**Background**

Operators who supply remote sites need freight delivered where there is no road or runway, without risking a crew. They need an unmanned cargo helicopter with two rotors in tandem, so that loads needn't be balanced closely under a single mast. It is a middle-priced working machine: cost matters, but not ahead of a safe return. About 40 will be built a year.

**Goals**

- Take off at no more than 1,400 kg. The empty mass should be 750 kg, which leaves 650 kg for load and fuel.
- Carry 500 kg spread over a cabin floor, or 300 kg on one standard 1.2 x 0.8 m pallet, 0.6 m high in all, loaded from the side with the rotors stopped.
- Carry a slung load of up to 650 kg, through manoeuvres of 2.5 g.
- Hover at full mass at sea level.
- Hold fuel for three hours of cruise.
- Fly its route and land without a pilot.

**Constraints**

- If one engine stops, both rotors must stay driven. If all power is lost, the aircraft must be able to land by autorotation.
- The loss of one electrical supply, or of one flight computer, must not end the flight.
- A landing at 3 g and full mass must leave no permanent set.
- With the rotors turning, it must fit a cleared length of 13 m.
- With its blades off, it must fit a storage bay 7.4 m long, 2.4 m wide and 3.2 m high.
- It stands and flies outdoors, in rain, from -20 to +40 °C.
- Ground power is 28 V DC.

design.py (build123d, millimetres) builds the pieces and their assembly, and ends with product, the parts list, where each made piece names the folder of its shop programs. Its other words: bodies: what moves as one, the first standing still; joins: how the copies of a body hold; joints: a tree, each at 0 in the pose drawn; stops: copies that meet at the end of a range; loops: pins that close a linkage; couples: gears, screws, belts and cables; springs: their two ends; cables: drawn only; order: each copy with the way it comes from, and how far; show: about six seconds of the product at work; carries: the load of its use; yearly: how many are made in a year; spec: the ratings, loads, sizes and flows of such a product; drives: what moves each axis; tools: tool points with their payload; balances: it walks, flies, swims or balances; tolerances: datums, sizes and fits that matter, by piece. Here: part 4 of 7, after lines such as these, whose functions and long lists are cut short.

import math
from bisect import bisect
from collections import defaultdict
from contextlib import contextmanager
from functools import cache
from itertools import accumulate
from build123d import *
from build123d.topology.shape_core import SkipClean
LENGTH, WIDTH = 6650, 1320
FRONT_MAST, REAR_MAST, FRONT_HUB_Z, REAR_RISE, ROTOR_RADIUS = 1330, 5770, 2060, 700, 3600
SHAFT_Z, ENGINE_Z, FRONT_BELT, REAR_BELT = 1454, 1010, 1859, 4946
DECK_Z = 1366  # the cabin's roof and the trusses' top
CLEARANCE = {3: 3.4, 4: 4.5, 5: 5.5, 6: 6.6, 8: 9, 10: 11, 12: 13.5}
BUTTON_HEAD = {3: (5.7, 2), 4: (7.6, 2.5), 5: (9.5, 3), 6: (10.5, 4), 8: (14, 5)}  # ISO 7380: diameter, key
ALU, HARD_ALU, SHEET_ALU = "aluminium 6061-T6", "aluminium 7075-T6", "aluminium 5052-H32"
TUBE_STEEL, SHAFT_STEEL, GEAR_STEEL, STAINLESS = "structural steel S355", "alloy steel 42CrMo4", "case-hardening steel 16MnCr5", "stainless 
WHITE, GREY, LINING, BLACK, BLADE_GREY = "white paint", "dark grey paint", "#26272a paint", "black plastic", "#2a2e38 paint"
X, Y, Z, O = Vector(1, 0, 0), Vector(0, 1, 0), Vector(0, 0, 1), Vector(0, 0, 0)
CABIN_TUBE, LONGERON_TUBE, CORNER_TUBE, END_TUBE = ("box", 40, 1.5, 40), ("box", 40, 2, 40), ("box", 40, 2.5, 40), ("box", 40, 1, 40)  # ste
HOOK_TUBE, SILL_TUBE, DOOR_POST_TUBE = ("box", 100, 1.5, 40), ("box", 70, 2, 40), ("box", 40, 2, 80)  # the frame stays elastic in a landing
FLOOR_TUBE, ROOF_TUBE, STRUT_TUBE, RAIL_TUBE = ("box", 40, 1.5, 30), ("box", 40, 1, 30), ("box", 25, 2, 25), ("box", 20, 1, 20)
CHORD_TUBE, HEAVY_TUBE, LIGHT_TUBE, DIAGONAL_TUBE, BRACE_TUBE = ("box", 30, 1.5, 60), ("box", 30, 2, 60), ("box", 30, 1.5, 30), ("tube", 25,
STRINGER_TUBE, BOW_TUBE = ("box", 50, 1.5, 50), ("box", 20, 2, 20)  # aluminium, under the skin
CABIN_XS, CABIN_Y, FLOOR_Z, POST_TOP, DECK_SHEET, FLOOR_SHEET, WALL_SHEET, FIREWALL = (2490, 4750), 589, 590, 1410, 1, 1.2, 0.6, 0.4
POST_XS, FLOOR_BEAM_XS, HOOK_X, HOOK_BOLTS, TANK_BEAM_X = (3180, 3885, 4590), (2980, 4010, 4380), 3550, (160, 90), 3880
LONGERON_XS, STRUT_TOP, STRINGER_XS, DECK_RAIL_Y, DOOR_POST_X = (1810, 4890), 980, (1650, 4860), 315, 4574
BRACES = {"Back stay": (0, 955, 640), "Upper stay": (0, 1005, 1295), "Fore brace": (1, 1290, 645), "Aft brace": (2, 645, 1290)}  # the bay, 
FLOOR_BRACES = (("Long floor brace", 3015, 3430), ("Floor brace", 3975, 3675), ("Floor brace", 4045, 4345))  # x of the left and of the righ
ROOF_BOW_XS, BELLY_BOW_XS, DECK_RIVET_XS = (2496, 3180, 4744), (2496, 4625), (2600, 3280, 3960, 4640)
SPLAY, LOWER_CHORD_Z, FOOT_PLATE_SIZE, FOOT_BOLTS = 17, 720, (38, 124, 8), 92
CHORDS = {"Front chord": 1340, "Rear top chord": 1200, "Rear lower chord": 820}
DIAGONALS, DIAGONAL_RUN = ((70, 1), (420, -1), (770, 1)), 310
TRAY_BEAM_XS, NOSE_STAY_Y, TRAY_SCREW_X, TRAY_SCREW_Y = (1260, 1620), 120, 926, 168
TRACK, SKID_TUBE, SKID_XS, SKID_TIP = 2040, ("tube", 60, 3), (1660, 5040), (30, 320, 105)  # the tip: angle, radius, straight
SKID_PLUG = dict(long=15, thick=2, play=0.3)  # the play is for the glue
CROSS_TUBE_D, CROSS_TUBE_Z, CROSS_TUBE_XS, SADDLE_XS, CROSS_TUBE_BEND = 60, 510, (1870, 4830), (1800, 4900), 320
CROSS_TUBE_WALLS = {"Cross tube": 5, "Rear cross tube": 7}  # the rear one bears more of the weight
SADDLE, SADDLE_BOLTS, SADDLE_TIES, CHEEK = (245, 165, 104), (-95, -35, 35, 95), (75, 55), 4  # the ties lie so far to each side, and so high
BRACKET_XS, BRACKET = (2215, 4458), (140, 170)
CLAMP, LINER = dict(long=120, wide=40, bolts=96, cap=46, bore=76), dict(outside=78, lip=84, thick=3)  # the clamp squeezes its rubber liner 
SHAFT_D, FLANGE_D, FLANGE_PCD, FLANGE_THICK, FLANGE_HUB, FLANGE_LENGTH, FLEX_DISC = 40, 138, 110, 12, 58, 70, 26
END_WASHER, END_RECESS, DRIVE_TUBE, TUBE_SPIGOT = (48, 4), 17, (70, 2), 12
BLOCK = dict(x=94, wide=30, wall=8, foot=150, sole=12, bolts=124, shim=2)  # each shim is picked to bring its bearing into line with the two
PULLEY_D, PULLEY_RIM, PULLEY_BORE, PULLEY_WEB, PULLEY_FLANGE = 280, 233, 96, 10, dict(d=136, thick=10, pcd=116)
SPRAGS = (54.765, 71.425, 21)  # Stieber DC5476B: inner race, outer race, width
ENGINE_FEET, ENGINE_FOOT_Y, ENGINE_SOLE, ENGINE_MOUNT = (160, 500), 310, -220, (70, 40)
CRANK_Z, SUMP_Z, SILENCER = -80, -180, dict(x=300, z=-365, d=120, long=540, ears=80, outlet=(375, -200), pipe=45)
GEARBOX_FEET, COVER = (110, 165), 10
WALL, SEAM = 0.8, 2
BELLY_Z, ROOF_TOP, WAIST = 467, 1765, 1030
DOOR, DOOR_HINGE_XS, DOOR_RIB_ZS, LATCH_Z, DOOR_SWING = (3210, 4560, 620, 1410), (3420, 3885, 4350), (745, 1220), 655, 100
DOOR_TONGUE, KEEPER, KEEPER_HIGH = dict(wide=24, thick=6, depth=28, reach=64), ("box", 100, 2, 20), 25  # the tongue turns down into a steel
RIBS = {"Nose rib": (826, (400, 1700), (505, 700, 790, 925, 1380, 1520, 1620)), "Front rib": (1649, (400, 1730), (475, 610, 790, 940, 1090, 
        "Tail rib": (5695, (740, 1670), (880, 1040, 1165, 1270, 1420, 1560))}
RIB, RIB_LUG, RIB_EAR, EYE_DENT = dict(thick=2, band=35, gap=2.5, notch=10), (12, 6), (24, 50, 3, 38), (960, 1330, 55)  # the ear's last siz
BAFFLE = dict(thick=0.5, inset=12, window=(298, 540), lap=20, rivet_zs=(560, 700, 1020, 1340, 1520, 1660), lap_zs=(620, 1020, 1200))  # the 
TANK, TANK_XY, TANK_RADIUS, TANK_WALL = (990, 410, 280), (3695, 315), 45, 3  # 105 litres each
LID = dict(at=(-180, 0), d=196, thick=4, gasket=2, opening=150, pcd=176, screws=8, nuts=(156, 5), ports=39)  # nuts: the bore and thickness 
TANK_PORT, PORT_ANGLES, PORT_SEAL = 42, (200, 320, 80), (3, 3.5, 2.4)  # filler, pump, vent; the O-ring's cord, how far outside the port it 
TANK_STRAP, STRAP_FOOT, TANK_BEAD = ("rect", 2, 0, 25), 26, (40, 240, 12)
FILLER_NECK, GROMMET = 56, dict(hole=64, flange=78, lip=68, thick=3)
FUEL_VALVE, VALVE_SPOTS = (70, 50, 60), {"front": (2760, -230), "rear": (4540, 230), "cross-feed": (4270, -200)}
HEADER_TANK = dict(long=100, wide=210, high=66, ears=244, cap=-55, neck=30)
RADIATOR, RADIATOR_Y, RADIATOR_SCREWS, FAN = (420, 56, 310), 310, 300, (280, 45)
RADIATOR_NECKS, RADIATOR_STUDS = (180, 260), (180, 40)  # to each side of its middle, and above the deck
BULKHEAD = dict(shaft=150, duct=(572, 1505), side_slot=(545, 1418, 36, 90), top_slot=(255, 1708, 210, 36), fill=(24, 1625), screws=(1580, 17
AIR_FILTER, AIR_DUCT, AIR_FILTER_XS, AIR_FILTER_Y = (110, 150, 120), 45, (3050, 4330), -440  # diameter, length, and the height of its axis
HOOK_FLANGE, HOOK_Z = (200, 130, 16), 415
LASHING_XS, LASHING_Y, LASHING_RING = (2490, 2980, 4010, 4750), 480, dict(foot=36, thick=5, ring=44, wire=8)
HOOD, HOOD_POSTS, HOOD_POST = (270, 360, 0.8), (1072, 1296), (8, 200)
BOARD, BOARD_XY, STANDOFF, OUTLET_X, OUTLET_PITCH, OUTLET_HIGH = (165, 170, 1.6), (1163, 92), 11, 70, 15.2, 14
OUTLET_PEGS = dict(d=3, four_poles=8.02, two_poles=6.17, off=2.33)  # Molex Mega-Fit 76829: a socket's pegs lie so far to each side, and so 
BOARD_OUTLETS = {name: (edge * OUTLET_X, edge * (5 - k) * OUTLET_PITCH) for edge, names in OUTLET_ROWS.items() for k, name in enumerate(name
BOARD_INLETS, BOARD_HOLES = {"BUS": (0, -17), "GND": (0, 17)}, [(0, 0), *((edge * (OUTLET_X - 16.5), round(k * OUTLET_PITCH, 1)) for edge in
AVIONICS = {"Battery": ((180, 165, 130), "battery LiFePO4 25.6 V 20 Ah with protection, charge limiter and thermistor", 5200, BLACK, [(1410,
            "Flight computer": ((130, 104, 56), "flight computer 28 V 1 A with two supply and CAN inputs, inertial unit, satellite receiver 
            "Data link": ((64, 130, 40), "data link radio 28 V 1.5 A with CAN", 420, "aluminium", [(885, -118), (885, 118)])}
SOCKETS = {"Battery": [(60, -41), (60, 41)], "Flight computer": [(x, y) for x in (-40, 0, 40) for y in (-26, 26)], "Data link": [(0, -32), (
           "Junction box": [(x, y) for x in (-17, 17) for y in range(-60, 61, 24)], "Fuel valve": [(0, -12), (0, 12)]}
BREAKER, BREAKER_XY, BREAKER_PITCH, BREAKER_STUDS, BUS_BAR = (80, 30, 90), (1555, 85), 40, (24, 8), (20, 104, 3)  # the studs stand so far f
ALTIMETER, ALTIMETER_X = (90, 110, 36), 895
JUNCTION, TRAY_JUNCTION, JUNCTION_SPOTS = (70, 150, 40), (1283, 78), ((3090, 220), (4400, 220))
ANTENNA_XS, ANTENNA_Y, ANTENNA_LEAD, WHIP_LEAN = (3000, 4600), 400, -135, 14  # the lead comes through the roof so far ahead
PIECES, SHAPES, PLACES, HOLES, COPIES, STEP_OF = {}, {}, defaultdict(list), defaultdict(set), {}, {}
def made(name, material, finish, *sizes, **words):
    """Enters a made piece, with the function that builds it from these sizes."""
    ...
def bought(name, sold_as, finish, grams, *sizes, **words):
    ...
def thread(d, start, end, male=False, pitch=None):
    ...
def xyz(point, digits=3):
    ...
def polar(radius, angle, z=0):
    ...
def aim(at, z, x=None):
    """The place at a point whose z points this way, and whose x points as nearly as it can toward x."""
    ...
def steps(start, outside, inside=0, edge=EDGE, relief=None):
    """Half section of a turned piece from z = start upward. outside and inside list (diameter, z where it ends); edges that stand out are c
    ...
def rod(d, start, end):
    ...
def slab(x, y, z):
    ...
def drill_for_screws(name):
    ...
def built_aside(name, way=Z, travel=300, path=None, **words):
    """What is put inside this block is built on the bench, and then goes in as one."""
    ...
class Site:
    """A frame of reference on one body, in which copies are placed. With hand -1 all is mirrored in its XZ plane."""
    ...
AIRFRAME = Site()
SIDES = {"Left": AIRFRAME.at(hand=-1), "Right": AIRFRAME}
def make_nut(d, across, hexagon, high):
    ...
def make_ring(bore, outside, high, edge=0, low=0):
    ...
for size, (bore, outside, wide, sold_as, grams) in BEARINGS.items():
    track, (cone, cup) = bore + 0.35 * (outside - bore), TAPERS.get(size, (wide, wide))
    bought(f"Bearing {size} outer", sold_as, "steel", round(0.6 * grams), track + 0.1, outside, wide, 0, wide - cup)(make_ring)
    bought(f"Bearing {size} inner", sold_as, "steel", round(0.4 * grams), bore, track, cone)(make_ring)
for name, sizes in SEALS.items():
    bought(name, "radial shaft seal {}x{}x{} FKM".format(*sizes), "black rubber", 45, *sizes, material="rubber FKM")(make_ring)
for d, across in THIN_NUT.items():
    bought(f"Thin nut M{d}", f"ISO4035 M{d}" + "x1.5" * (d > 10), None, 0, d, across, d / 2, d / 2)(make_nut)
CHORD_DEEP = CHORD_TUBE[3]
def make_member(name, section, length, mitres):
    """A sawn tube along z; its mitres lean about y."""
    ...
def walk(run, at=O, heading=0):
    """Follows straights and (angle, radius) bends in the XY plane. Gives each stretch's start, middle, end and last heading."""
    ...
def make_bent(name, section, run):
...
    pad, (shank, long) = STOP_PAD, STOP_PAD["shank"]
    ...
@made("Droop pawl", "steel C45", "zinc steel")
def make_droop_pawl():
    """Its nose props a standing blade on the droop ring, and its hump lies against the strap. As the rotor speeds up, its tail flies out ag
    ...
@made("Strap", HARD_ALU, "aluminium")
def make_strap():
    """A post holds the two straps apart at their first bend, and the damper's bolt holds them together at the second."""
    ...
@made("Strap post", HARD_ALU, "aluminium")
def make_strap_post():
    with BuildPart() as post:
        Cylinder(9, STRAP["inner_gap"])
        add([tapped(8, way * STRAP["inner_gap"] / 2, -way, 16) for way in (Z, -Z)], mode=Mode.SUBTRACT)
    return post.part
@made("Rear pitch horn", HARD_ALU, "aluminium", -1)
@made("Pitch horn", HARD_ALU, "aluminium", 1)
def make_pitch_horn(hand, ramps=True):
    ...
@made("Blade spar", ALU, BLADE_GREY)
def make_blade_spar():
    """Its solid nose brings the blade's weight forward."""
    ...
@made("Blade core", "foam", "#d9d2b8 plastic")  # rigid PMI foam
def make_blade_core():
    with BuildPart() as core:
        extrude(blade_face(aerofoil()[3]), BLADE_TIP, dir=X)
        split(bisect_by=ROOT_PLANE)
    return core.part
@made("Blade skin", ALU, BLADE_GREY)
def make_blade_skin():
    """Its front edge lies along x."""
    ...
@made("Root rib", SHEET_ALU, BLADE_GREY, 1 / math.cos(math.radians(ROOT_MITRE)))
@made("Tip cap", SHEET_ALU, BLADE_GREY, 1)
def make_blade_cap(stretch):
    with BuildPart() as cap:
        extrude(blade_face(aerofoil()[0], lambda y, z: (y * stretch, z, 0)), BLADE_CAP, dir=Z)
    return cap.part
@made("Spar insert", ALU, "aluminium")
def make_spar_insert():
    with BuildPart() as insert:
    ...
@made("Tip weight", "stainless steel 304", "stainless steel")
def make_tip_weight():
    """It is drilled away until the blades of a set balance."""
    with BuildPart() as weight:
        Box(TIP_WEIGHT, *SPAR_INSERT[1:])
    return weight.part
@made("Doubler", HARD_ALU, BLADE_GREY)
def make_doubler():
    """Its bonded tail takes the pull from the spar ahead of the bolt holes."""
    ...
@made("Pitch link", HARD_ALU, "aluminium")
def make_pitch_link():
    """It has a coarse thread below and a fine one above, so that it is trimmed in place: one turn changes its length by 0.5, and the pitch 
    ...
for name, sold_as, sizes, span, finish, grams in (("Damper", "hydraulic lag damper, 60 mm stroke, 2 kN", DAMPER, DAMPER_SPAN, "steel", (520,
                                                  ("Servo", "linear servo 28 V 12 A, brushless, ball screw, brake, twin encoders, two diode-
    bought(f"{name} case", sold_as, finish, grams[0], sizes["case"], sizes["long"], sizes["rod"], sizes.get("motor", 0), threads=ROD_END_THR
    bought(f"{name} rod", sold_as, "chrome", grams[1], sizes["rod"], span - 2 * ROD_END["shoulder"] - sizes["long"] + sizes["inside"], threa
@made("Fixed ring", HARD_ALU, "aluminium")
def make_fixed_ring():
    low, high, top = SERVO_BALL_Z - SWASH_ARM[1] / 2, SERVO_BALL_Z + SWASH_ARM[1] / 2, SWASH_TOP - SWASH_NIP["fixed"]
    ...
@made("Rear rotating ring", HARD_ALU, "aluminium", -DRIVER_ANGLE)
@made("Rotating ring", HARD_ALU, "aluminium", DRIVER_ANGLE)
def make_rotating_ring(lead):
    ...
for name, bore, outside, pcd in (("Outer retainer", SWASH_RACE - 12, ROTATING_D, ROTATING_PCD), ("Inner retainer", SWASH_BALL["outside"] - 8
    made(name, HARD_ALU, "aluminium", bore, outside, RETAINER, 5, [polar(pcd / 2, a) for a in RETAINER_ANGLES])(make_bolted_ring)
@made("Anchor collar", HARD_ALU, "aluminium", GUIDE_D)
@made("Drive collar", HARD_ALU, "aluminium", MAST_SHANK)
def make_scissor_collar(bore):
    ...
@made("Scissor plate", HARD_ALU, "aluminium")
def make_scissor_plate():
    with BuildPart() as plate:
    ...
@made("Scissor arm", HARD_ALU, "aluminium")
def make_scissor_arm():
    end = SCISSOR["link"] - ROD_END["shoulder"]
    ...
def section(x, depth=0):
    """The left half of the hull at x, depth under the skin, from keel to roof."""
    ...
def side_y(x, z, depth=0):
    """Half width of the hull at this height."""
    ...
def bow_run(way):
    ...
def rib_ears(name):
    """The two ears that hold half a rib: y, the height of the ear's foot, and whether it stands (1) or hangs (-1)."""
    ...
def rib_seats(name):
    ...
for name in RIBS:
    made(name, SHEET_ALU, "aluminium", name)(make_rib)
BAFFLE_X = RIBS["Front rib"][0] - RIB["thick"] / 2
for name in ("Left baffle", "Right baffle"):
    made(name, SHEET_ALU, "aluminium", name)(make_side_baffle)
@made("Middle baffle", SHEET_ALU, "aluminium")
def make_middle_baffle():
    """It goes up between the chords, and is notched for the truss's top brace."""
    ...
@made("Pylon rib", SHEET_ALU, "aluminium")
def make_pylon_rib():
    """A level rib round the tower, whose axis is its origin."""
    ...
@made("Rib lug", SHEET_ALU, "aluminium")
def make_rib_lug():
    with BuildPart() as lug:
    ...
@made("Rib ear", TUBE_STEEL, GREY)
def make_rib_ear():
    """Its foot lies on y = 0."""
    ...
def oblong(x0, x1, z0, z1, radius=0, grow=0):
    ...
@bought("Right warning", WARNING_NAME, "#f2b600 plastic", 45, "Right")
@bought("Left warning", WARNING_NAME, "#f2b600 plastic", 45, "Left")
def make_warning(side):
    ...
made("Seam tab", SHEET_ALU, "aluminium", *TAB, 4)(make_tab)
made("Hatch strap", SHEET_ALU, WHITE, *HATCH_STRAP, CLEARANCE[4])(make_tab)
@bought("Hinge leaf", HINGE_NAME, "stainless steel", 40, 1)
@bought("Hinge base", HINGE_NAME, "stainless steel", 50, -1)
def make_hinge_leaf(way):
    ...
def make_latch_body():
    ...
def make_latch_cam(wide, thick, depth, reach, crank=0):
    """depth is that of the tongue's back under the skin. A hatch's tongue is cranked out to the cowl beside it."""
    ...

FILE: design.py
for name, sold_as, grams, tongue in (("Latch", "quarter-turn latch M20 with detents", 40, (18, 2.8, 17, 48, 3.2)), ("Door latch", "heavy quarter-turn latch M20 with detents, 2.5 kN", 110, DOOR_TONGUE.values())):
    bought(f"{name} body", sold_as, "chrome", 35, threads=[thread(20, O, -Z * 14, True, 1.5)])(make_latch_body)
    bought(f"{name} cam", sold_as, "chrome", grams, *tongue)(make_latch_cam)


# ================================================================ Equipment
LID_SCREWS = [polar(LID["pcd"] / 2, (k + 0.5) * 360 / LID["screws"]) for k in range(LID["screws"])]
LID_KEEPERS = [polar(LID["pcd"] / 2, a) for a in range(45, 360, 90)]
LID_PORTS = [polar(LID["ports"], a) for a in PORT_ANGLES]


@made("Fuel tank", "HDPE", BLACK)
def make_fuel_tank(ports=True):
    """Its one opening lies in its top, under a bolted lid."""
    with BuildPart() as tank:
        add(tank_form(0))
        add(tank_form(TANK_WALL), mode=Mode.SUBTRACT)
        if ports:
            middle = Vector(*LID["at"], TANK[2] / 2)
            add([rod(d, middle + spot - Z * 10, middle + spot) for d, spot in ((LID["opening"], O), *((CLEARANCE[5], spot) for spot in LID_SCREWS + LID_KEEPERS))], mode=Mode.SUBTRACT)
    return tank.part


@made("Tank lid", SHEET_ALU, "aluminium", LID["thick"], TANK_PORT + 0.5, LID_PORTS)
@made("Lid gasket", "rubber FKM", "black rubber", LID["gasket"], LID["opening"], [O])
def make_lid_disc(thick, port, ports):
    with BuildPart() as disc:
        with BuildSketch():
            Circle(LID["d"] / 2)
            with Locations(ports):
                Circle(port / 2, mode=Mode.SUBTRACT)
            with Locations(LID_SCREWS):
                Circle(CLEARANCE[5] / 2, mode=Mode.SUBTRACT)
            with Locations(LID_KEEPERS):
                Circle(BUTTON_HEAD[5][0] / 2 + 0.5, mode=Mode.SUBTRACT)
        extrude(amount=thick)
    return disc.part


@made("Lid nut", STAINLESS, "stainless steel")
def make_lid_nut():
    """A quarter of the nut ring, so that it goes in through the opening. Its middle screw keeps it there; all screws are bedded in sealant."""
    (bore, thick), outside = LID["nuts"], 2 * LID["pcd"] - LID["nuts"][0] - 4
    with BuildPart() as nut:
        with BuildSketch():
            Circle(outside / 2)
            Circle(bore / 2 + 2, mode=Mode.SUBTRACT)
            with Locations((1, 1)):
                Rectangle(outside, outside, align=Align.MIN, mode=Mode.INTERSECT)
            with Locations(LID_SCREWS[:2] + LID_KEEPERS[:1]):
                Circle(2.5, mode=Mode.SUBTRACT)
        extrude(amount=thick)
    return nut.part


def tank_form(inset):
    """A bead outside each strap keeps the tank from sliding along."""
    box, (long, wide, high) = slab(*((inset - size / 2, size / 2 - inset) for size in TANK)), TANK_BEAD
    reach = (TANK_STRAP[3] + long) / 2 + 0.2
    bead = slab((inset - long / 2, long / 2 - inset), (inset - wide / 2, wide / 2 - inset), (-2 * high, high - inset))
    beads = [Pos(x - TANK_XY[0], 0, TANK[2] / 2) * bead.fillet(high - 2 - inset, bead.edges()) for x in (HANGER_X - reach, TANK_BEAM_X + reach)]
    form = box.fillet(TANK_RADIUS - inset, box.edges()).fuse(*beads)
    roots = [edge for wire in form.faces().sort_by(SortBy.AREA)[-2:].sort_by(Axis.Z)[-1].inner_wires() for edge in wire.edges()]
    return form.fillet(inset, roots) if inset else form


def tank_strap_run():
    thick, tight = TANK_STRAP[1], 5
    leg = TANK[2] - TANK_RADIUS - tight - thick / 2
    half = [STRAP_FOOT, (90, tight), leg, (-90, TANK_RADIUS + thick / 2)]
    return [*half, TANK[1] - 2 * TANK_RADIUS, *half[::-1]]


made("Tank strap", SHEET_ALU, "aluminium", "Tank strap", TANK_STRAP, tank_strap_run())(make_bent)


def make_tank_fitting(below, above, socket=0):
    """A nut draws its flange down on the lid, with an O-ring in its groove. above lists (diameter, z where it ends)."""
    cord, out, deep = PORT_SEAL
    with BuildPart() as part:
        revolve(steps(-below, [(TANK_PORT - 8, -14), (TANK_PORT, 0), (TANK_PORT + 16, 5), *above], socket), Axis.Z)
        add(make_ring(TANK_PORT + 2 * out - 1.3 * cord, TANK_PORT + 2 * out + 1.3 * cord, deep), mode=Mode.SUBTRACT)
    return part.part


def make_o_ring(bore, cord):
    with BuildPart() as ring:
        Torus((bore + cord) / 2, cord / 2)
    return ring.part


FILLER_THREAD, FILLER_SOCKET = (30, 14), 24  # the thread's diameter and length; the socket's height
PORT_THREAD = [thread(TANK_PORT, O, -Z * 14, True, 1.5)]
bought("Fuel pump", "in-tank fuel pump 28 V 4 A, 90 l/h, with two diode-fed inputs, level sender, check valve and two outlets, M42x1.5", BLACK, 700, TANK[2] - 4, [(34, 28)], threads=PORT_THREAD)(make_tank_fitting)
bought("Tank vent", "tank vent with roll-over valve, M42x1.5", BLACK, 90, 40, [(30, 24)], threads=PORT_THREAD)(make_tank_fitting)
bought("Filler socket", "filler socket M42x1.5 to M30x1.5", "aluminium", 70, 16, [(46, FILLER_SOCKET)], FILLER_THREAD[0],
       threads=[*PORT_THREAD, thread(FILLER_THREAD[0], Z * FILLER_SOCKET, O, pitch=1.5)])(make_tank_fitting)
bought("Tank nut", "lock nut M42x1.5", "aluminium", 14, TANK_PORT, 50, 6, 6, threads=[thread(TANK_PORT, O, Z * 6, pitch=1.5)])(make_nut)
bought("Tank O-ring", f"ORING {TANK_PORT + 2 * PORT_SEAL[1] - PORT_SEAL[0]:g}x{PORT_SEAL[0]}", None, 0, TANK_PORT + 2 * PORT_SEAL[1] - PORT_SEAL[0], PORT_SEAL[0], material="rubber FKM")(make_o_ring)
bought("Muff O-ring", f"ORING {MAST_TIP:g}x2.5", None, 0, MAST_TIP, 2.5, material="rubber FKM")(make_o_ring)


FILLER_NAME, FILLER_THREADS = "filler neck M30x1.5 with a bonded seal and a {} vented locking cap", [thread(FILLER_THREAD[0], O, -Z * FILLER_THREAD[1], True, 1.5)]


@bought("Flush filler", FILLER_NAME.format("flush"), BLACK, 200, [(FILLER_NECK, 94)], threads=FILLER_THREADS)
@bought("Filler", FILLER_NAME.format("domed"), BLACK, 320, [(FILLER_NECK, 112), (100, 168)], threads=FILLER_THREADS)
def make_filler(above):
    with BuildPart() as filler:
        revolve(steps(-FILLER_THREAD[1], [(FILLER_THREAD[0], 0), *above], 0, 0), Axis.Z)
        fillet(filler.edges().sort_by(Axis.Z)[-1], max(0.7 * (above[-1][0] - FILLER_NECK), 2))
    return filler.part

@bought("Neck grommet", f"grommet for a {FILLER_NECK} mm neck in a {GROMMET['hole']} mm hole, fuel-proof", "black rubber", 15, material="rubber NBR")
def make_neck_grommet():
    """Spilt fuel runs off outside the skin."""
    thick, groove = GROMMET["thick"], WALL + 1
    with BuildPart() as grommet:
        revolve(steps(-groove - thick, [(GROMMET["lip"], -groove), (GROMMET["hole"], 0), (GROMMET["flange"], thick)], FILLER_NECK - 0.4, 0), Axis.Z)
    return grommet.part


def valve_tails():
    return [Vector(way * (FUEL_VALVE[0] / 2 - 10), 0, FUEL_VALVE[2] + 20) for way in (-1, 1)]


@bought("Fuel valve", "motorised fuel valve 8 mm, 28 V 0.6 A, fire-safe, with two diode-fed supply and CAN inputs; it stays put without power", "aluminium", 320)
def make_fuel_valve():
    with BuildPart() as valve:
        add([make_avionics_box("Fuel valve", *FUEL_VALVE), *(rod(10, tail - Z * 21, tail) for tail in valve_tails())])
    return valve.part


def header_ears():
    return [Vector(RADIATOR[1] / 2, way * HEADER_TANK["ears"] / 2, 3) for way in (-1, 1)]


CAP_SEAT = Vector(HEADER_TANK["long"] / 2, HEADER_TANK["cap"], HEADER_TANK["high"] + 8)
CAP_HIGH = ROOF_TOP + 1 - DECK_Z - RADIATOR[2] - CAP_SEAT.Z


@bought("Header tank", "coolant header tank 1.2 l, translucent, with two bleed tails and a filling tail", "#d8d8d4 plastic", 330, material="PP",
        threads=[thread(HEADER_TANK["neck"], CAP_SEAT, CAP_SEAT - Z * 14, pitch=1.5)])
def make_header_tank():
    """Its back lies on x = 2, and it bridges two radiators."""
    long, half, high, ear = HEADER_TANK["long"], HEADER_TANK["wide"] / 2, HEADER_TANK["high"], HEADER_TANK["ears"] / 2 + 10
    with BuildPart() as tank:
        add(slab((2, long), (-half, half), (0, high)))
        fillet(tank.edges().filter_by(Axis.Z), 12)
        add([slab((RADIATOR[1] / 2 - 12, RADIATOR[1] / 2 + 12), (-ear, ear), (0, 3)), rod(HEADER_TANK["neck"] + 10, CAP_SEAT - Z * 9, CAP_SEAT)])
        add(rod(HEADER_TANK["neck"], CAP_SEAT - Z * 14, CAP_SEAT), mode=Mode.SUBTRACT)
        drill_for_screws("Header tank")
    return tank.part


@bought("Coolant cap", "flush pressure cap M30x1.5, 1.2 bar, with bonded seal", "aluminium", 45, threads=[thread(HEADER_TANK["neck"], O, -Z * 10, True, 1.5)])
def make_coolant_cap():
    with BuildPart() as cap:
        revolve(steps(-10, [(HEADER_TANK["neck"], 0), (HEADER_TANK["neck"] + 16, CAP_HIGH)]), Axis.Z)
        add(slab((-14, 14), (-2, 2), (CAP_HIGH - 4, CAP_HIGH)), mode=Mode.SUBTRACT)
    return cap.part


@bought("Lashing ring", "folding lashing ring for an M8 bolt, 10 kN", "zinc steel", 90, material="steel C45")
def make_lashing_ring():
    """It is drawn folded down, toward x."""
    size = LASHING_RING
    with BuildPart() as ring:
        add(make_ring(CLEARANCE[8], size["foot"], size["thick"]))
        with Locations(((size["foot"] + size["ring"]) / 2 - 3, 0, size["wire"] / 2 + 0.5)):
            Torus(size["ring"] / 2, size["wire"] / 2)
    return ring.part


@bought("Radiator", "radiator 420x310, 27 kW at 75 K over the air, with a shrouded brushless fan 28 V 12 A, 0.5 m3/s", "#3a3c40 paint", 4300)
def make_radiator():
    """Its fan and hose necks point toward +y, and the air comes from behind."""
    long, thick, high = RADIATOR
    with BuildPart() as radiator:
        add(slab((-long / 2, long / 2), (-thick / 2, thick / 2), (0, high)))
        add([slab((x - 2, x + 2), (-thick / 2, 4 - thick / 2), (18, high - 14)) for x in range(-154, 155, 14)], mode=Mode.SUBTRACT)
        add([rod(FAN[0], (0, 0, high / 2), (0, thick / 2 + FAN[1], high / 2)), rod(16, fan_plug(), fan_plug() + Y * 14), rod(8, bleed_tail(), bleed_tail() + Y * 16),
             *(rod(25, neck - Y * 45, neck) for neck in radiator_necks())])
        drill_for_screws("Radiator")
    return radiator.part


def radiator_necks():
    return [Vector(way * RADIATOR_NECKS[0], RADIATOR[1] / 2 + 40, RADIATOR_NECKS[1]) for way in (-1, 1)]


def bleed_tail():
    return Vector(0, -RADIATOR[1] / 2 - 15, RADIATOR[2] - 6)


def fan_plug():
    return Vector(RADIATOR_NECKS[0], -RADIATOR[1] / 2 - 12, RADIATOR[2] / 2)


@made("Bulkhead", STAINLESS, "stainless steel")
def make_bulkhead():
    """Half of the wall between an engine and the tanks' bay, whose cold air passes it through the radiator alone. Its x and y are the aircraft's y and z.
    Cables and hoses cross it in fireproof sleeves, which aren't drawn"""
    roof = [(-p.Y, p.Z) for p in section(CABIN_XS[0], 5) if p.Z > WAIST]
    post, header = (oblong(y, WIDTH, DECK_Z - 20, z, 4) for y, z in ((CABIN_Y - CORNER_TUBE[1] / 2 - 2, POST_TOP + 2), (CABIN_Y + 35, DOOR[3] + 30)))
    window, slots = oblong(0.5, WIDTH, DECK_Z, ROOF_TOP), [BULKHEAD[name] for name in ("side_slot", "top_slot")]
    with BuildPart() as wall:
        with BuildSketch():
            Polygon((0, roof[0][1]), *roof, align=None)
            add(window, mode=Mode.INTERSECT)
            add([post, header], mode=Mode.SUBTRACT)
            for y, z, wide, high in slots:
                with Locations((y, z)):
                    RectangleRounded(wide, high, 10, mode=Mode.SUBTRACT)
            for d, spots in ((BULKHEAD["shaft"], [(0, SHAFT_Z)]), (AIR_DUCT + 4, [BULKHEAD["duct"]]), (BULKHEAD["fill"][0], [(0, BULKHEAD["fill"][1])]),
                             (FAN[0] + 4, [(RADIATOR_Y, DECK_Z + RADIATOR[2] / 2)]), (30, [(RADIATOR_Y + neck.X, DECK_Z + neck.Z) for neck in radiator_necks()])):
                with Locations(spots):
                    Circle(d / 2, mode=Mode.SUBTRACT)
        extrude(amount=FIREWALL / 2, both=True)
        drill_for_screws("Bulkhead")
    return wall.part


@bought("Air filter", f"engine air filter {AIR_FILTER[0]}x{AIR_FILTER[1]} on a foot, for a {AIR_DUCT} mm duct", "#202020 paint", 420)
def make_air_filter():
    """Its outlet points along x."""
    d, long, high = AIR_FILTER
    with BuildPart() as air_filter:
        add([rod(d, (-long / 2, 0, high), (long / 2, 0, high)), rod(AIR_DUCT, Z * high, (long / 2 + 25, 0, high)), slab((-40, 40), (-10, 10), (0, high))])
        drill_for_screws("Air filter")
    return air_filter.part


@bought("Cargo hook", "cargo hook 1000 kg with two 28 V 3 A release solenoids and load cell", "#303236 paint", 3600)
def make_cargo_hook():
    long, wide, thick = HOOK_FLANGE
    drop = FLOOR_Z + HALF - HOOK_TUBE[1] - HOOK_Z
    with BuildPart() as hook:
        with BuildSketch(Plane.XZ) as side:
            Polygon((-75, 0), (75, 0), (75, -70), (45, -drop - 22), (-45, -drop - 22), (-75, -70), align=None)
            fillet(side.vertices().filter_by(lambda v: v.Y < 0), 20)
            with Locations((0, 19 - drop)):
                SlotOverall(60, 38, mode=Mode.SUBTRACT)
        extrude(amount=22, both=True)
        add(slab((-long / 2, long / 2), (-wide / 2, wide / 2), (-thick, 0)))
        drill_for_screws("Cargo hook")
    return hook.part


def make_avionics_box(name, long, wide, high):
    """A case with keyed sockets on its top."""
    with BuildPart() as case:
        with BuildSketch():
            RectangleRounded(long, wide, 6)
        extrude(amount=high)
        add([rod(20, (x, y, high), (x, y, high + 12)) for x, y in SOCKETS[name]])
        drill_for_screws(name)
    return case.part


for name, (sizes, sold_as, grams, finish, _) in AVIONICS.items():
    bought(name, sold_as, finish, grams, name, *sizes)(make_avionics_box)
bought("Altimeter", "radar altimeter 28 V 0.5 A", BLACK, 350, "Altimeter", *ALTIMETER)(make_avionics_box)
bought("Junction box", "junction box with twelve keyed sockets, 20 A a pin", BLACK, 480, "Junction box", *JUNCTION)(make_avionics_box)
bought("Standoff", f"STANDOFF M3x{STANDOFF}", None, 0, 3, 4.2, STANDOFF)(make_ring)


bought("Hood post", f"round aluminium spacer M4x{HOOD_POST[1]}", "aluminium", 22, 4, *HOOD_POST, threads=[thread(4, O, Z * HOOD_POST[1])])(make_ring)


@bought("Breaker", "remote-controlled circuit breaker 28 V 150 A, MIL-PRF-83383, with reverse-polarity lock-out", BLACK, 330)
def make_breaker():
    """The feeder goes on the stud at -x, the bus bar on the pad at +x, and the control lead between them."""
    (long, wide, high), (apart, rise) = BREAKER, BREAKER_STUDS
    with BuildPart() as breaker:
        with BuildSketch():
            RectangleRounded(long, wide, 4)
        extrude(amount=high)
        add([rod(d, (x, 0, high), (x, 0, high + top)) for d, x, top in ((18, -apart, rise), (8, -apart, 2 * rise), (12, 0, rise), (18, apart, rise))])
        drill_for_screws("Breaker")
    return breaker.part


@made("Fuse board", "FR4", "green")
def make_fuse_board():
    with BuildPart() as board:
        with BuildSketch():
            Rectangle(*BOARD[:2])
            with Locations(BOARD_HOLES):
                Circle(1.6, mode=Mode.SUBTRACT)
            with Locations([(x + way * OUTLET_PEGS["two_poles" if name == "STOP" else "four_poles"], y - math.copysign(OUTLET_PEGS["off"], x)) for name, (x, y) in BOARD_OUTLETS.items() for way in (-1, 1)]):
                Circle(OUTLET_PEGS["d"] / 2, mode=Mode.SUBTRACT)
        extrude(amount=BOARD[2])
    return board.part


def make_round_fitting(neck, *above):
    with BuildPart() as part:
        revolve(steps(-1.6 * neck, [(neck, 0), *above], 0, 1), Axis.Z)
    return part.part


def neck_thread(d):
    return [thread(d, O, -Z * 1.6 * d, True, 1.5)]


for name, sold_as, finish, neck, above in (("Stop button", "stop button, latching, two break contacts, 28 V 3 A, M20", "#30181a plastic", 20, ((44, 4), (26, 10), (36, 20))),
                                           ("Ground socket", "ground power socket with cap, 28 V 150 A, M20", BLACK, 20, ((46, 4), (34, 16))),
                                           ("Master switch", "key switch with cap, two poles, 28 V 3 A, M20", BLACK, 20, ((46, 4), (30, 12))),
                                           ("Earth point", "bonding point for refuelling, M10", "steel", 10, ((26, 2), (12, 14))),
                                           ("Static port", "static pressure port M10", "steel", 10, ((46, 3), (20, 12))),
                                           ("Beacon", "LED beacon 28 V 0.5 A, M10", BLACK, 10, ((84, 5), (40, 20))),
                                           ("Tail light", "LED position light 28 V 0.2 A, M10", BLACK, 10, ((40, 4), (26, 16))),
                                           ("Air probe", "outside air temperature probe, M10", BLACK, 10, ((40, 3), (12, 24))),
                                           ("Service socket", "data socket with cap, M20", BLACK, 20, ((40, 4), (28, 10))),
                                           ("Blade sensor", "optical blade-height sensor 28 V 0.2 A with CAN, M10", "#d8d8d4 plastic", 10, ((36, 3),)),
                                           ("Drain valve", "bilge drain valve M10", BLACK, 10, ((80, 4), (24, 10)))):
    bought(name, sold_as, finish, {"Earth point": 25, "Drain valve": 40, "Blade sensor": 15}.get(name, 60), neck, *above, threads=neck_thread(neck))(make_round_fitting)


@bought("Roof antenna", "satellite navigation antenna, active, M10", BLACK, 190, threads=neck_thread(10))
def make_roof_antenna():
    with BuildPart() as antenna:
        with BuildSketch():
            SlotOverall(190, 56)
        extrude(amount=22)
        add([rod(50, (-45, 0, 22), (-45, 0, 44)), rod(10, O, -Z * 16)])
    return antenna.part


@bought("Camera", "landing camera 28 V 0.3 A in a dome, M10", "#d8d8d4 plastic", 180, threads=neck_thread(10))
def make_camera():
    with BuildPart() as camera:
        Sphere(42, arc_size1=0, align=(Align.CENTER, Align.CENTER, Align.MIN))
        add(rod(10, O, -Z * 16))
    return camera.part


@bought("Belly antenna", "traffic receiver's antenna, M10", BLACK, 70, threads=neck_thread(10))
def make_belly_antenna():
    with BuildPart() as antenna:
        with BuildSketch():
            SlotOverall(130, 22)
        extrude(amount=10)
        add([rod(10, O, -Z * 16), rod(20, O, Z * 55)])
    return antenna.part


@bought("Whip antenna", "whip antenna with a knuckle, M10", BLACK, 110, threads=neck_thread(10))
def make_whip_antenna():
    lean = Vector(0, math.sin(math.radians(WHIP_LEAN)), math.cos(math.radians(WHIP_LEAN)))
    with BuildPart() as whip:
        add([rod(10, O, -Z * 16), rod(24, O, Z * 30), rod(13, Z * 22, Z * 22 + lean * 285)])
    return whip.part


@bought("Drain mast", "drain mast 8 mm, M10", "steel", 40, threads=neck_thread(10))
def make_drain_mast():
    with BuildPart() as mast:
        add([rod(10, O, -Z * 16), rod(24, O, Z * 12), rod(10, Z * 6, (0, -85, 130))])
    return mast.part


@bought("Pitot tube", "heated pitot tube 28 V 2 A, M10", "steel", 160, threads=neck_thread(10))
def make_pitot_tube():
    with BuildPart() as pitot:
        add([rod(10, O, -Z * 16), rod(34, O, Z * 5), rod(16, O, Z * 80), rod(12, Z * 68, (-150, 0, 120))])
    return pitot.part

# ================================================================ Putting the airframe together
def member(name, section, a, b, side, way, weld=(), cuts=(None, None), site=AIRFRAME):
    """A tube from a to b, with its width toward side. cuts are the normals of the faces that its ends meet."""
    place = aim(a, Vector(b) - Vector(a), side)
    plane = Plane(place)
    mitres = tuple(round(math.degrees(math.atan(-cut.dot(plane.x_dir) / cut.dot(plane.z_dir))), 4) + 0 if cut else 0 for cut in cuts)
    sizes = (name, section, round((Vector(b) - Vector(a)).length, 2), mitres)
    assert SHAPES.get(name, (0, sizes))[1] == sizes
    made(name, *((ALU, "aluminium") if section in (STRINGER_TUBE, BOW_TUBE) else (TUBE_STEEL, GREY)), *sizes)(make_member)
    return site.put(name, place, way, 150, weld=weld)


def sheet(name, material, sizes, place, way, travel=100, finish="aluminium", **joins):
    made(name, material, finish, name, *sizes)(make_sheet)
    return AIRFRAME.put(name, place, way, travel, **joins)


HALF = CABIN_TUBE[1] / 2
ROOF_Z, INNER_Y, CABIN_MIDDLE = DECK_Z - DECK_SHEET - HALF, CABIN_Y - HALF, sum(CABIN_XS) / 2
RIVET_YS, RIVET_RISES = (-520, 520), (-330, 300)


def longeron_at(x, side):
    return next(copy for s, start, end, copy in LONGERONS if s == side and start < x < end)


def build_cabin():
    """Gives its members by (kind, x or side). The welded frame bears the loads, and the riveted deck closes its top. Under the door a deep sill spans from post to post,
    and the wide post behind it takes the landing load past the opening."""
    frame, (front, rear), door_front = {}, CABIN_XS, POST_XS[0]
    bays, on_floor = (front, *POST_XS), []

    def beam(name, x, z, ends, section):
        turn = -1 if x == rear else 1
        return member(name, section, (x, -turn * INNER_Y, z), (x, turn * INNER_Y, z), Z, Z, ends)

    def longeron(name, side, start, end, section=LONGERON_TUBE):
        z = FLOOR_Z + HALF - section[1] / 2
        LONGERONS.append((side, start, end, member(name, section, (start, side * CABIN_Y, z), (end, side * CABIN_Y, z), Z, Y * side, [copy for x, copy in on_floor if start < x < end])))

    longeron("Left longeron", -1, *LONGERON_XS)
    for name, section, xs in (("End beam", END_TUBE, CABIN_XS), ("Floor beam", FLOOR_TUBE, FLOOR_BEAM_XS), ("Hook beam", HOOK_TUBE, (HOOK_X - HOOK_BOLTS[0] / 2, HOOK_X + HOOK_BOLTS[0] / 2))):
        for x in xs:
            frame["floor", x] = beam(name, x, FLOOR_Z + HALF - section[1] / 2, longeron_at(x, -1), section)
            on_floor.append((x, frame["floor", x]))
    for name, left, right in FLOOR_BRACES:
        on_floor.append((right, member(name, BRACE_TUBE, (left, -INNER_Y, FLOOR_Z), (right, INNER_Y, FLOOR_Z), X * (right - left), Z, longeron_at(left, -1), (Y, Y))))
    longeron("Fore longeron", 1, LONGERON_XS[0], door_front - HALF)
    longeron("Door sill", 1, door_front + HALF, DOOR_POST_X - DOOR_POST_TUBE[3] / 2, SILL_TUBE)
    keeper = Vector((DOOR[0] + DOOR[1]) / 2, CABIN_Y + HALF + KEEPER[3] / 2, FLOOR_Z + HALF)
    member("Door keeper", KEEPER, keeper - Z * KEEPER_HIGH, keeper, X, Y, longeron_at(keeper.X, 1))
    longeron("Aft longeron", 1, DOOR_POST_X + DOOR_POST_TUBE[3] / 2, LONGERON_XS[1])
    for side in (-1, 1):
        y = side * CABIN_Y
        for x in (*CABIN_XS, *(POST_XS if side < 0 else (door_front, DOOR_POST_X))):
            name, section, foot, top = (("Corner post", CORNER_TUBE, 0, POST_TOP) if x in CABIN_XS else ("Post", CABIN_TUBE, 0, ROOF_Z - HALF) if side < 0 else
                                        (*(("Door post", LONGERON_TUBE) if x == door_front else ("Rear door post", DOOR_POST_TUBE)), SILL_TUBE[1], ROOF_Z - HALF))
            frame["post", x, side] = member(name, section, (x, y, FLOOR_Z + HALF - foot), (x, y, top), Y * side, Z, sorted({longeron_at(x + way * section[3], side) for way in (-1, 1)}))
        for name, (bay, start, end) in BRACES.items():
            if side < 0 or bay == 0:
                member(name, BRACE_TUBE, (bays[bay] + HALF, y, start), (bays[bay + 1] - HALF, y, end), Z, Y * side, [frame["post", x, side] for x in bays[bay:bay + 2]], (X, X))
        posts = [copy for key, copy in frame.items() if key[0] == "post" and key[2] == side]
        frame["rail", side] = member("Upper longeron", CABIN_TUBE, (front + HALF, y, ROOF_Z), (rear - HALF, y, ROOF_Z), Z, Z, posts)
        y += side * (HALF + STRUT_TUBE[1] / 2)
        member("Gear strut", STRUT_TUBE, (CROSS_TUBE_XS[0] + 60, y, FLOOR_Z), (front + HALF - 10, y, STRUT_TOP), Z, Y * side, [longeron_at(front, side), posts[0]], (Z, X))
    for name, section, x in (("End beam", END_TUBE, front), ("Hanger beam", ROOF_TUBE, HANGER_X), ("Tank beam", ROOF_TUBE, TANK_BEAM_X), ("End beam", END_TUBE, rear)):
        frame["roof", x] = beam(name, x, ROOF_Z, [frame["post", x, side] if x in CABIN_XS else frame["rail", side] for side in (-1, 1)], section)
    for name, end, inner, way in (("Fore deck rail", front, HANGER_X, 1), ("Aft deck rail", rear, TANK_BEAM_X, -1)):
        z = ROOF_Z + HALF - RAIL_TUBE[1] / 2
        for y in (-DECK_RAIL_Y, DECK_RAIL_Y):
            member(name, RAIL_TUBE, (end + way * HALF, y, z), (inner - way * ROOF_TUBE[3] / 2, y, z), Z, Z, [frame["roof", end], frame["roof", inner]])
    return frame


def line_cabin(frame):
    """The deck, stringers and bows for the skin, and the cabin's floor, linings and firewalls."""
    front, rear = CABIN_XS
    deck = frame["Deck",] = AIRFRAME.put("Deck", Pos(CABIN_MIDDLE, 0, DECK_Z - DECK_SHEET))
    for x, y, tube in [(x, y, frame["roof", x]) for x in CABIN_XS for y in RIVET_YS] + [(x, side * CABIN_Y, frame["rail", side]) for side in (-1, 1) for x in DECK_RIVET_XS]:
        AIRFRAME.rivet((x, y, DECK_Z), Z, deck, DECK_SHEET, tube)
    for side, name, start, end in ((-1, "Left stringer", *STRINGER_XS), (1, "Front stringer", STRINGER_XS[0], DOOR[0] + 14), (1, "Rear stringer", DOOR[1] - 14, STRINGER_XS[1])):
        site, (_, wide, wall, _) = AIRFRAME.at(hand=side), STRINGER_TUBE
        y = side * (CABIN_Y + HALF + wide / 2)
        stringer = member(name, STRINGER_TUBE, (start, y, WAIST), (end, y, WAIST), Z, Y * side)
        STRINGERS.append((side, start, end, stringer))
        for key, post in frame.items():
            if key[0] == "post" and key[2] == side and start < key[1] < end:
                site.hole(stringer, (key[1], CABIN_Y + HALF + wide + 2, WAIST), -Y, 12.5, wall + 4)
                site.tube_screw(6, 16, (key[1], CABIN_Y + HALF + wall, WAIST), Y, stringer, post, wall, then=[Y * side * wide])
    for name, xs, way in (("Roof bow", ROOF_BOW_XS, 1), ("Belly bow", BELLY_BOW_XS, -1)):
        made(name, ALU, "aluminium", name, BOW_TUBE, bow_run(way))(make_bent)
        for x in xs:
            start = Vector(x, WALL + BOW_TUBE[1] / 2 - WIDTH / 2, WAIST + way * STRINGER_TUBE[1] / 2)
            frame[name, x] = AIRFRAME.put(name, aim(start, -X * way, Z * way), Z * way, 800, weld=[copy for _, a, b, copy in STRINGERS if a < x < b])
    leg, bilge, *_ = bow_run(-1)
    made("Side bow", ALU, "aluminium", "Side bow", BOW_TUBE, [leg, bilge, 4])(make_bent)
    for side, _, _, stringer in STRINGERS[:2]:
        start = Vector(POST_XS[0], side * (WIDTH / 2 - WALL - BOW_TUBE[1] / 2), WAIST - STRINGER_TUBE[1] / 2)
        frame["Side bow", side] = AIRFRAME.put("Side bow", aim(start, -X * side, -Z), Y * side, weld=stringer)
    long = rear - front + 2 * HALF
    floor = frame["Floor",] = sheet("Floor", SHEET_ALU, (long, 2 * INNER_Y - 4, FLOOR_SHEET), Pos(CABIN_MIDDLE, 0, FLOOR_Z + HALF), X, long + 50, LINING)
    for x in CABIN_XS:
        for y in RIVET_YS:
            AIRFRAME.rivet((x, y, FLOOR_Z + HALF + FLOOR_SHEET), Z, floor, FLOOR_SHEET, frame["floor", x])
    for name, side, end in (("Left wall", -1, rear), ("Right wall", 1, POST_XS[0])):
        middle, high = (FLOOR_Z + ROOF_Z) / 2, ROOF_Z - FLOOR_Z - 2 * HALF - 10
        wall = sheet(name, SHEET_ALU, (end - front + 2 * HALF, high, WALL_SHEET), aim(((front + end) / 2, side * INNER_Y, middle), -Y * side, X), X * -side, end - front + 100, LINING)
        for x in (front, end):
            for rise in RIVET_RISES:
                AIRFRAME.rivet((x, side * (INNER_Y - WALL_SHEET), middle + rise), -Y * side, wall, WALL_SHEET, frame["post", x, side])
    # A firewall unscrews, so that its engine can be drawn into the cabin and out by the door. Of its screws, 75 mm apart, only the corner ones are drawn
    for x, out in ((front, -X), (rear, X)):
        face = Vector(x, 0, (FLOOR_Z + ROOF_Z) / 2) + out * HALF
        wall = sheet("Firewall", STAINLESS, (2 * INNER_Y - 10, ROOF_Z - FLOOR_Z + 2 * HALF, FIREWALL), aim(face, out, Y), out, finish="stainless steel")
        for kind, z in (("floor", FLOOR_Z), ("roof", ROOF_Z)):
            for y in RIVET_YS:
                AIRFRAME.tube_screw(4, 10, Vector(face.X, y, z) + out * FIREWALL, out, wall, frame[kind, x], FIREWALL)


def build_truss(end, root, out, beams):
    """Two side frames that close in away from the cabin, and cross beams, given as (name, x, upper or not, section). Gives the beams, foot plates and chords."""
    top, half, start = DECK_Z - CHORD_DEEP / 2, CHORD_DEEP / 2, root + out * FOOT_PLATE_SIZE[2]
    chords, plates, slope = {}, {}, math.tan(math.radians(SPLAY))
    inward = {side: Vector(-out * slope, -side).normalized() for side in (-1, 1)}

    def flank(x, side, z):
        return Vector(x, side * (CABIN_Y - abs(x - start) * slope - CHORD_TUBE[1] / 2 / math.cos(math.radians(SPLAY))), z)

    def cross_members():
        """The beams, and a brace across each long bay of the top."""
        tubes = [member(piece, section, flank(x, -1, z + half - section[3] / 2), flank(x, 1, z + half - section[3] / 2), X * out, Y, chords[-1, z], (inward[-1], inward[1]))
                 for piece, x, upper, section in beams for z in [top if upper else LOWER_CHORD_Z]]
        xs = sorted([start, *(x for _, x, upper, _ in beams if upper)], key=lambda x: x * out)
        bays = [(a + out * 50, b - out * 50) for a, b in zip(xs, xs[1:]) if abs(b - a) > 300]
        BRACE_CROSSING.extend(flank(a, 1, top) + (flank(b, -1, top) - flank(a, 1, top)) * (BAFFLE_X - a) / (b - a) for a, b in bays if b < BAFFLE_X < a)
        return tubes, [member(f"{end.title()} {which} brace", BRACE_TUBE, flank(a, way, top), flank(b, -way, top), X, Y, chords[-1, top], (inward[way], inward[-way]))
                       for (a, b), which, way in zip(bays[::-1], ("outer", "inner"), (1, -1))]

    for side in (-1, 1):
        along = Vector(out, -side * slope).normalized()
        spot = lambda s, z: Vector(start, side * CABIN_Y, z) + along * s
        across, braces = cross_members() if side > 0 else ([], [])
        for z in (top, LOWER_CHORD_Z):
            piece = "Front chord" if out < 0 else "Rear top chord" if z == top else "Rear lower chord"
            held = [copy for copy, beam in zip(across, beams) if beam[2] == (z == top)] + braces * (z == top)
            if z == LOWER_CHORD_Z:
                ends = [(spot(s, top - half), spot(s + DIAGONAL_RUN, z + half)) if way < 0 else (spot(s + DIAGONAL_RUN, top - half), spot(s, z + half)) for s, way in DIAGONALS]
                held += [member("Diagonal", DIAGONAL_TUBE, a, b, Z, -Z, chords[side, top], (Z, Z)) for a, b in ends]
                if out < 0:
                    held.append(member("End post", LIGHT_TUBE, spot(CHORDS[piece] - 25, top - half), spot(CHORDS[piece] - 25, z + half), along, -Z, chords[side, top]))
            chords[side, z] = member(piece, HEAVY_TUBE if piece == "Rear top chord" else CHORD_TUBE, spot(0, z), spot(CHORDS[piece], z), inward[side], -inward[side], held, (X, None))
            plates[side, z] = sheet("Foot plate", TUBE_STEEL, FOOT_PLATE_SIZE, aim((root, side * CABIN_Y, z), X * out, Y), X * -out, finish=GREY, weld=chords[side, z])
    return across, plates, chords


def build_nose_stays(low_beam, high_beam):
    """Four stays reach forward to the nose rib, and the lower two carry the avionics tray. Gives them by (side, upper or not)."""
    tip, half = RIBS["Nose rib"][0] + RIB["thick"] / 2 + RIB_EAR[2], RAIL_TUBE[1] / 2
    rows = (("Tray rail", low_beam, TRAY_BEAM_XS[0] - LIGHT_TUBE[1] / 2), ("Nose stay", high_beam, FRONT_MAST - GEARBOX_FEET[0] - CHORD_TUBE[1] / 2))
    return {(side, way > 0): member(name, RAIL_TUBE, (tip, side * y, foot + way * half), (root, side * y, foot + way * half), Z, -X, beam)
            for (name, beam, root), (y, foot, way) in zip(rows, rib_ears("Nose rib")) for side in (-1, 1)}


def weld_ears(name, tubes):
    """tubes gives what each ear stands on, by (side, upper or not)."""
    x = RIBS[name][0] + math.copysign(RIB["thick"] + RIB_EAR[2], CABIN_MIDDLE - RIBS[name][0]) / 2
    for side in (-1, 1):
        for y, foot, way in rib_ears(name):
            AIRFRAME.put("Rib ear", aim((x, side * y, foot), X, Y * way), Z * way, 20, weld=tubes[side, foot > WAIST])


def weld_lugs(name, rib, side):
    for seat in map(side.at, rib_seats(name)):
        seat.put("Rib lug", Pos(0, 0, -WALL - RIB_LUG[1]), travel=15, weld=rib)
        LUGS.append(seat)


def build_rib(name):
    """Each half is bolted to its two ears. The front rib's halves take their baffles on the bench, and the middle baffle is riveted over the opening between these."""
    x, thick, halves = RIBS[name][0], BAFFLE["thick"] * (name == "Front rib"), []
    out = X * math.copysign(1, x - CABIN_MIDDLE)
    for label, side in SIDES.items():
        with built_aside(f"{label} {name.lower()}", path=[out * 0.5, side.way(Y) * 700]):
            rib = side.put(name, aim(X * x, X * side.hand, Y))
            weld_lugs(name, rib, side)
            if thick:
                halves.append(side.put(f"{label} baffle", aim(X * (BAFFLE_X - thick / 2), X * side.hand, Y), out))
                for z in BAFFLE["rivet_zs"]:
                    side.rivet((BAFFLE_X - thick, side_y(x, z, RIB["gap"] + 0.65 * RIB["band"]), z), out, halves[-1], thick, rib, RIB["thick"])
        for y, foot, way in rib_ears(name):
            side.screw(6, 16, Vector(x, y, foot + way * RIB_EAR[3]) + out * (RIB["thick"] / 2 + thick), out, halves[-1:], grip=thick + RIB["thick"] + RIB_EAR[2], nut=True)
    if thick:
        middle = AIRFRAME.put("Middle baffle", aim(X * (BAFFLE_X - 1.5 * thick), X, Y), -Z, 900)
        for side, half in zip(SIDES.values(), halves):
            for z in BAFFLE["lap_zs"]:
                side.rivet((BAFFLE_X - 2 * thick, BAFFLE["window"][0] + BAFFLE["lap"] / 2, z), out, middle, thick, half, thick)


def bolt_truss(frame, x, out, plates):
    for (side, z), plate in plates.items():
        for rise in (-FOOT_BOLTS / 2, FOOT_BOLTS / 2):
            face = Vector(x + out * HALF, side * CABIN_Y, z + rise)
            AIRFRAME.sleeve(10, frame["post", x, side], face, X * out, 2 * HALF)
            AIRFRAME.screw(10, 60, face + X * out * FOOT_PLATE_SIZE[2], X * out, plate, grip=FOOT_PLATE_SIZE[2] + 2 * HALF, nut=True)


@bought("Skid plug", f"flat end plug for {SKID_TUBE[1]} x {SKID_TUBE[2]} tube, aluminium", "aluminium", 28, material=ALU)
def make_skid_plug():
    """It is bonded into a skid's upturned end, and keeps the rain out."""
    (_, d, wall), thick = SKID_TUBE, SKID_PLUG["thick"]
    spigot = d - 2 * wall - SKID_PLUG["play"]
    with BuildPart() as plug:
        revolve(steps(-SKID_PLUG["long"], [(spigot, 0), (d, thick)], [(spigot - 2 * thick, 0), (0, thick)]), Axis.Z)
    return plug.part


def build_landing_gear():
    """The cross tubes are the springs: they stay elastic up to 3.7 g at take-off mass. Their clamps hold them in rubber."""
    r, (angle, bend, tip) = SKID_TUBE[1] / 2, SKID_TIP
    skid_run = [tip, (angle, bend), SKID_XS[1] - SKID_XS[0], (angle, bend), tip]
    made("Skid", ALU, "aluminium", "Skid", SKID_TUBE, skid_run)(make_bent)
    toe = Vector(SKID_XS[0], 0, r) - Vector(*(lambda end: (end.X, 0, end.Y))(walk(skid_run[:2], O, -angle)[-1][2]))
    lean = Vector(CROSS_TUBE_XS[0] - SADDLE_XS[0], 0, CROSS_TUBE_Z - r)
    leg = lean.length - (r + 6) - CROSS_TUBE_BEND
    for name, wall in CROSS_TUBE_WALLS.items():
        made(name, HARD_ALU, "aluminium", name, ("tube", CROSS_TUBE_D, wall), [leg, (90, CROSS_TUBE_BEND), TRACK - 2 * CROSS_TUBE_BEND, (90, CROSS_TUBE_BEND), leg])(make_bent)

    def cheek_bolt(at, side, plates, tube=None):
        if tube:
            AIRFRAME.sleeve(8, tube, at + Y * side * r, Y * side, 2 * r)
        AIRFRAME.screw(8, 80, at + Y * side * (r + CHEEK), Y * side, plates, grip=2 * (r + CHEEK), nut=True, button=True)

    def cheeks(piece, x, side, skid):
        plates = [AIRFRAME.put(piece, aim((x, side * TRACK / 2 + y, r), -Y, X), Y * y, 20) for y in (-r - CHEEK / 2, r + CHEEK / 2)]
        for along in SADDLE_BOLTS if piece == "Saddle cheek" else (-45, 45):
            cheek_bolt(Vector(x + along, side * TRACK / 2, r), side, plates, skid)
        return plates

    tubes = []
    with built_aside("landing gear", -Z, 200):
        for name, x, way in zip(CROSS_TUBE_WALLS, SADDLE_XS, (1, -1)):
            up = Vector(way * lean.X, 0, lean.Z).normalized()
            tubes.append((AIRFRAME.put(name, aim(Vector(x, -way * TRACK / 2, r) + up * (r + 6), up.cross(Y * way), up)), x, up))
        for side in (-1, 1):
            skid = AIRFRAME.put("Skid", aim(toe + Y * side * TRACK / 2, -Y, Vector(math.cos(math.radians(angle)), 0, -math.sin(math.radians(angle)))), -Z)
            for x, way in ((toe.X, -1), (sum(SKID_XS) - toe.X, 1)):
                out = Z.rotate(Axis.Y, way * (90 - angle))
                AIRFRAME.put("Skid plug", aim((x, side * TRACK / 2, toe.Z), out), out, 20, glue=skid)
            for tube, x, up in tubes:
                plates = cheeks("Saddle cheek", x, side, skid)
                for rise in (70, 125):
                    cheek_bolt(Vector(x, side * TRACK / 2, r) + up * rise, side, plates, tube)
                for way in (-1, 1):
                    tie = Vector(x + way * SADDLE_TIES[0], side * TRACK / 2, r + SADDLE_TIES[1])
                    AIRFRAME.put(f"Alloy sleeve M8x{2 * r:g}", aim(tie - Y * r, Y), X * way)
                    cheek_bolt(tie, side, plates)
            for x in BRACKET_XS:
                plates, pin = cheeks("Wheel bracket", x, side, skid), Vector(x - 25, side * TRACK / 2, r + 75)
                AIRFRAME.put("Bracket pin", aim(pin - Y * r, Y))
                cheek_bolt(pin, side, plates)
        spots = [(Vector(x, side * CABIN_Y, CROSS_TUBE_Z), side) for x in CROSS_TUBE_XS for side in (-1, 1)]
        for at, _ in spots:
            AIRFRAME.put("Clamp liner", aim(at, -Y, X))
            AIRFRAME.put("Clamp block", aim(at, -Y, X))
    for at, side in spots:
        AIRFRAME.put("Clamp liner", aim(at, Y, X), -Z)
        AIRFRAME.put("Clamp cap", aim(at, Y, X), -Z)
        for along in (-CLAMP["bolts"] / 2, CLAMP["bolts"] / 2):
            AIRFRAME.sleeve(8, longeron_at(at.X, side), (at.X + along, at.Y, FLOOR_Z + HALF), Z, 2 * HALF)
            AIRFRAME.screw(8, 160, at + Vector(along, 0, -CLAMP["cap"]), -Z, grip=CLAMP["cap"] + upper_clamp_height() + 2 * HALF, nut=True)


LONGERONS, STRINGERS, LUGS, BRACE_CROSSING = [], [], [], []


# ================================================================ Putting the drive together
def shaft_flange(site, sealed=False, spool=False):
    """A splined flange on the end of a shaft. The site stands on its end, with z pointing away from the shaft. A seal's sleeve, or a flex disc with half a spool, goes on it on the bench."""
    piece = "Spool flange" if spool else "Shaft flange"
    if sealed or spool:
        with built_aside(f"flange {len(PLACES['End washer']) + 1}", site.way(Z), 60):
            flange = site.put(piece)
            if sealed:
                site.put("Seal sleeve", Pos(0, 0, SLEEVE_Z), -Z, 20, press=flange)
            if spool:
                disc = site.at(Pos(0, 0, SET_BACK))
                disc.put("Flex disc", travel=50)
                disc.put("Spool half", aim(Z * FLEX_DISC, -Z, -X), travel=30)
                for at, out in coupling_screws():
                    disc.screw(10, 40, at, out)
    else:
        site.put(piece, travel=60)
    site.put("End washer", Pos(0, 0, -END_RECESS), travel=40 if spool else 25)
    site.screw(12, 25, Z * (END_WASHER[1] - END_RECESS))


def coupling_screws():
    """Where the heads of a flex disc's screws bear, and the way that they face."""
    return [(polar(FLANGE_PCD / 2, 120 * k + 60 * (k > 2), FLEX_DISC * (k < 3)), Z if k < 3 else -Z) for k in range(6)]


def bearing_block(site, shaft):
    """The site stands at the bearing's middle, with y up and z toward the open side."""
    with built_aside(f"bearing block {len(PLACES['Bearing block']) + 1}", site.way(Z), 90):
        block = site.on("airframe").put("Bearing block")
        site.bearing("6208", Pos(0, 0, -BEARING_HALF), "airframe", site.body, outer=block, inner=shaft)


def block_bolts(x, beam, deep, deck=()):
    grip = BLOCK["sole"] + BLOCK["shim"] + DECK_SHEET * bool(deck) + deep
    for y in (-BLOCK["bolts"] / 2, BLOCK["bolts"] / 2):
        AIRFRAME.sleeve(8, beam, (x, y, DECK_Z - DECK_SHEET * bool(deck)), Z, deep)
        AIRFRAME.screw(8, 5 * math.ceil((grip + 11) / 5), (x, y, DECK_Z + BLOCK["shim"] + BLOCK["sole"]), through=deck, grip=grip, nut=True)


def bolted_pulley(site, travel):
    """A pulley goes over its pilot from -z, and is screwed to the flange behind."""
    pulley = site.put("Pulley", way=-Z, travel=travel)
    for spot in PULLEY_SPOTS:
        site.screw(8, 20, spot - Z * PULLEY_WEB / 2, -Z)
    return pulley


def on_shaft(x, way=1, roll=-1):
    return Site(aim((x, 0, SHAFT_Z), X * way, Z * roll), "sync shaft")


def build_pulley_shaft(name, x, beams):
    middle = on_shaft(x)
    for way in (-1, 1):
        AIRFRAME.put("Block shim", Pos(x + way * BLOCK["x"], 0, DECK_Z), travel=20, same_step="if alike")
    with built_aside(f"{name} pulley shaft", Z, 250):
        shaft = middle.put("Pulley shaft")
        for z in (-SPRAGS[2], 0):
            middle.put("Freewheel", Pos(0, 0, z), travel=200)
        hub = middle.put("Pulley hub", travel=200)
        for way in (-1, 1):
            on_shaft(x + way * RACE_HALF, way).bearing("6010", Location(), middle.body, middle.body, Z, 150, hub, shaft)
        pulley = bolted_pulley(middle, 230)
        for way in (-1, 1):
            on_shaft(x + way * FREEWHEEL_HALF, way).put("Pulley spacer", travel=130)
            bearing_block(Site(aim((x + way * BLOCK["x"], 0, SHAFT_Z), X * way, Y * way), middle.body), shaft)
            shaft_flange(on_shaft(x + way * PULLEY_SHAFT_HALF, way), spool=x == FRONT_BELT and way < 0)
    for way, beam in zip((-1, 1), beams):
        block_bolts(x + way * BLOCK["x"], beam, CHORD_DEEP)
    return pulley


def build_hanger(beam, deck):
    AIRFRAME.put("Block shim", Pos(HANGER_X, 0, DECK_Z), travel=20)
    with built_aside("hanger", Z, 200):
        shaft = on_shaft(HANGER_X).put("Hanger shaft")
        bearing_block(Site(aim((HANGER_X, 0, SHAFT_Z), X, Y), "sync shaft"), shaft)
        for way in (-1, 1):
            shaft_flange(on_shaft(HANGER_X + way * HANGER_HALF, way))
    block_bolts(HANGER_X, beam, ROOF_TUBE[1], deck)


def build_drive_tube(piece, start, span, path):
    with built_aside(f"drive tube at {start:g}", path=path):
        tube = on_shaft(start + FLANGE_THICK + TUBE_SPIGOT).put(piece)
        for x, way in ((start, -1), (start + span, 1)):
            on_shaft(x, way, 1).put("Tube flange", travel=30, weld=tube)


def coupling(x, roll):
    """The disc between two flanges. The one ahead of it has its face at x, and its threads turned as roll says."""
    site = on_shaft(x, 1, roll)
    site.put("Flex disc", step={"path": [xyz(Y * 150), xyz(Z * 160), xyz(X * -60), xyz(Y * 1000)]})
    for at, out in coupling_screws():
        side = Y * math.copysign(1, site.way(at).Y)
        site.screw(10, 40, at, out, then=[site.way(out * FLANGE_THICK), side * 90, Z * 200, X * -25, side * 1000])


def build_engine(name, x, beams):
    """The engine goes into its truss from the open end, before that is bolted to the cabin."""
    site, output = AIRFRAME.at(Pos(x, 0, ENGINE_Z)), Site(aim((x, 0, ENGINE_Z), X), f"{name} engine")
    feet = [(beam, Vector(along, y, ENGINE_SOLE)) for beam, along in zip(beams, ENGINE_FEET) for y in (-ENGINE_FOOT_Y, ENGINE_FOOT_Y)]
    mounts = [site.put("Engine mount", Pos(foot - Z * ENGINE_MOUNT[1]), travel=20, same_step="if alike") for _, foot in feet]
    for mount, (beam, foot) in zip(mounts, feet):
        site.sleeve(10, beam, foot - Z * ENGINE_MOUNT[1], Z, CHORD_DEEP)
        site.screw(10, 75, foot - Z * (ENGINE_MOUNT[1] + CHORD_DEEP), -Z, (), mount, CHORD_DEEP)
    with built_aside(f"{name} engine", X if x < HANGER_X else -X, 900):
        pair = [site.put("Engine"), output.put("Engine shaft", same_step=True)]
        pulley = bolted_pulley(output, 100)
    for mount, (_, foot) in zip(mounts, feet):
        site.screw(10, 35, foot + Z * 20, Z, pair[0], mount, 20)
    with built_aside(f"{name} exhaust", -Z, 250):
        silencer = site.put("Silencer")
        site.put(f"{name.title()} tailpipe", aim((*SILENCER["outlet"], SILENCER["z"]), -Y, X), X, 30, weld=silencer)
    for way in (-1, 1):
        site.screw(8, 25, (SILENCER["x"] + way * SILENCER["ears"], 0, SUMP_Z - 8), -Z, silencer, pair[0], 8)
    site.joint(output.body, "hinge", output.body, axis=X)
    return pair, pulley
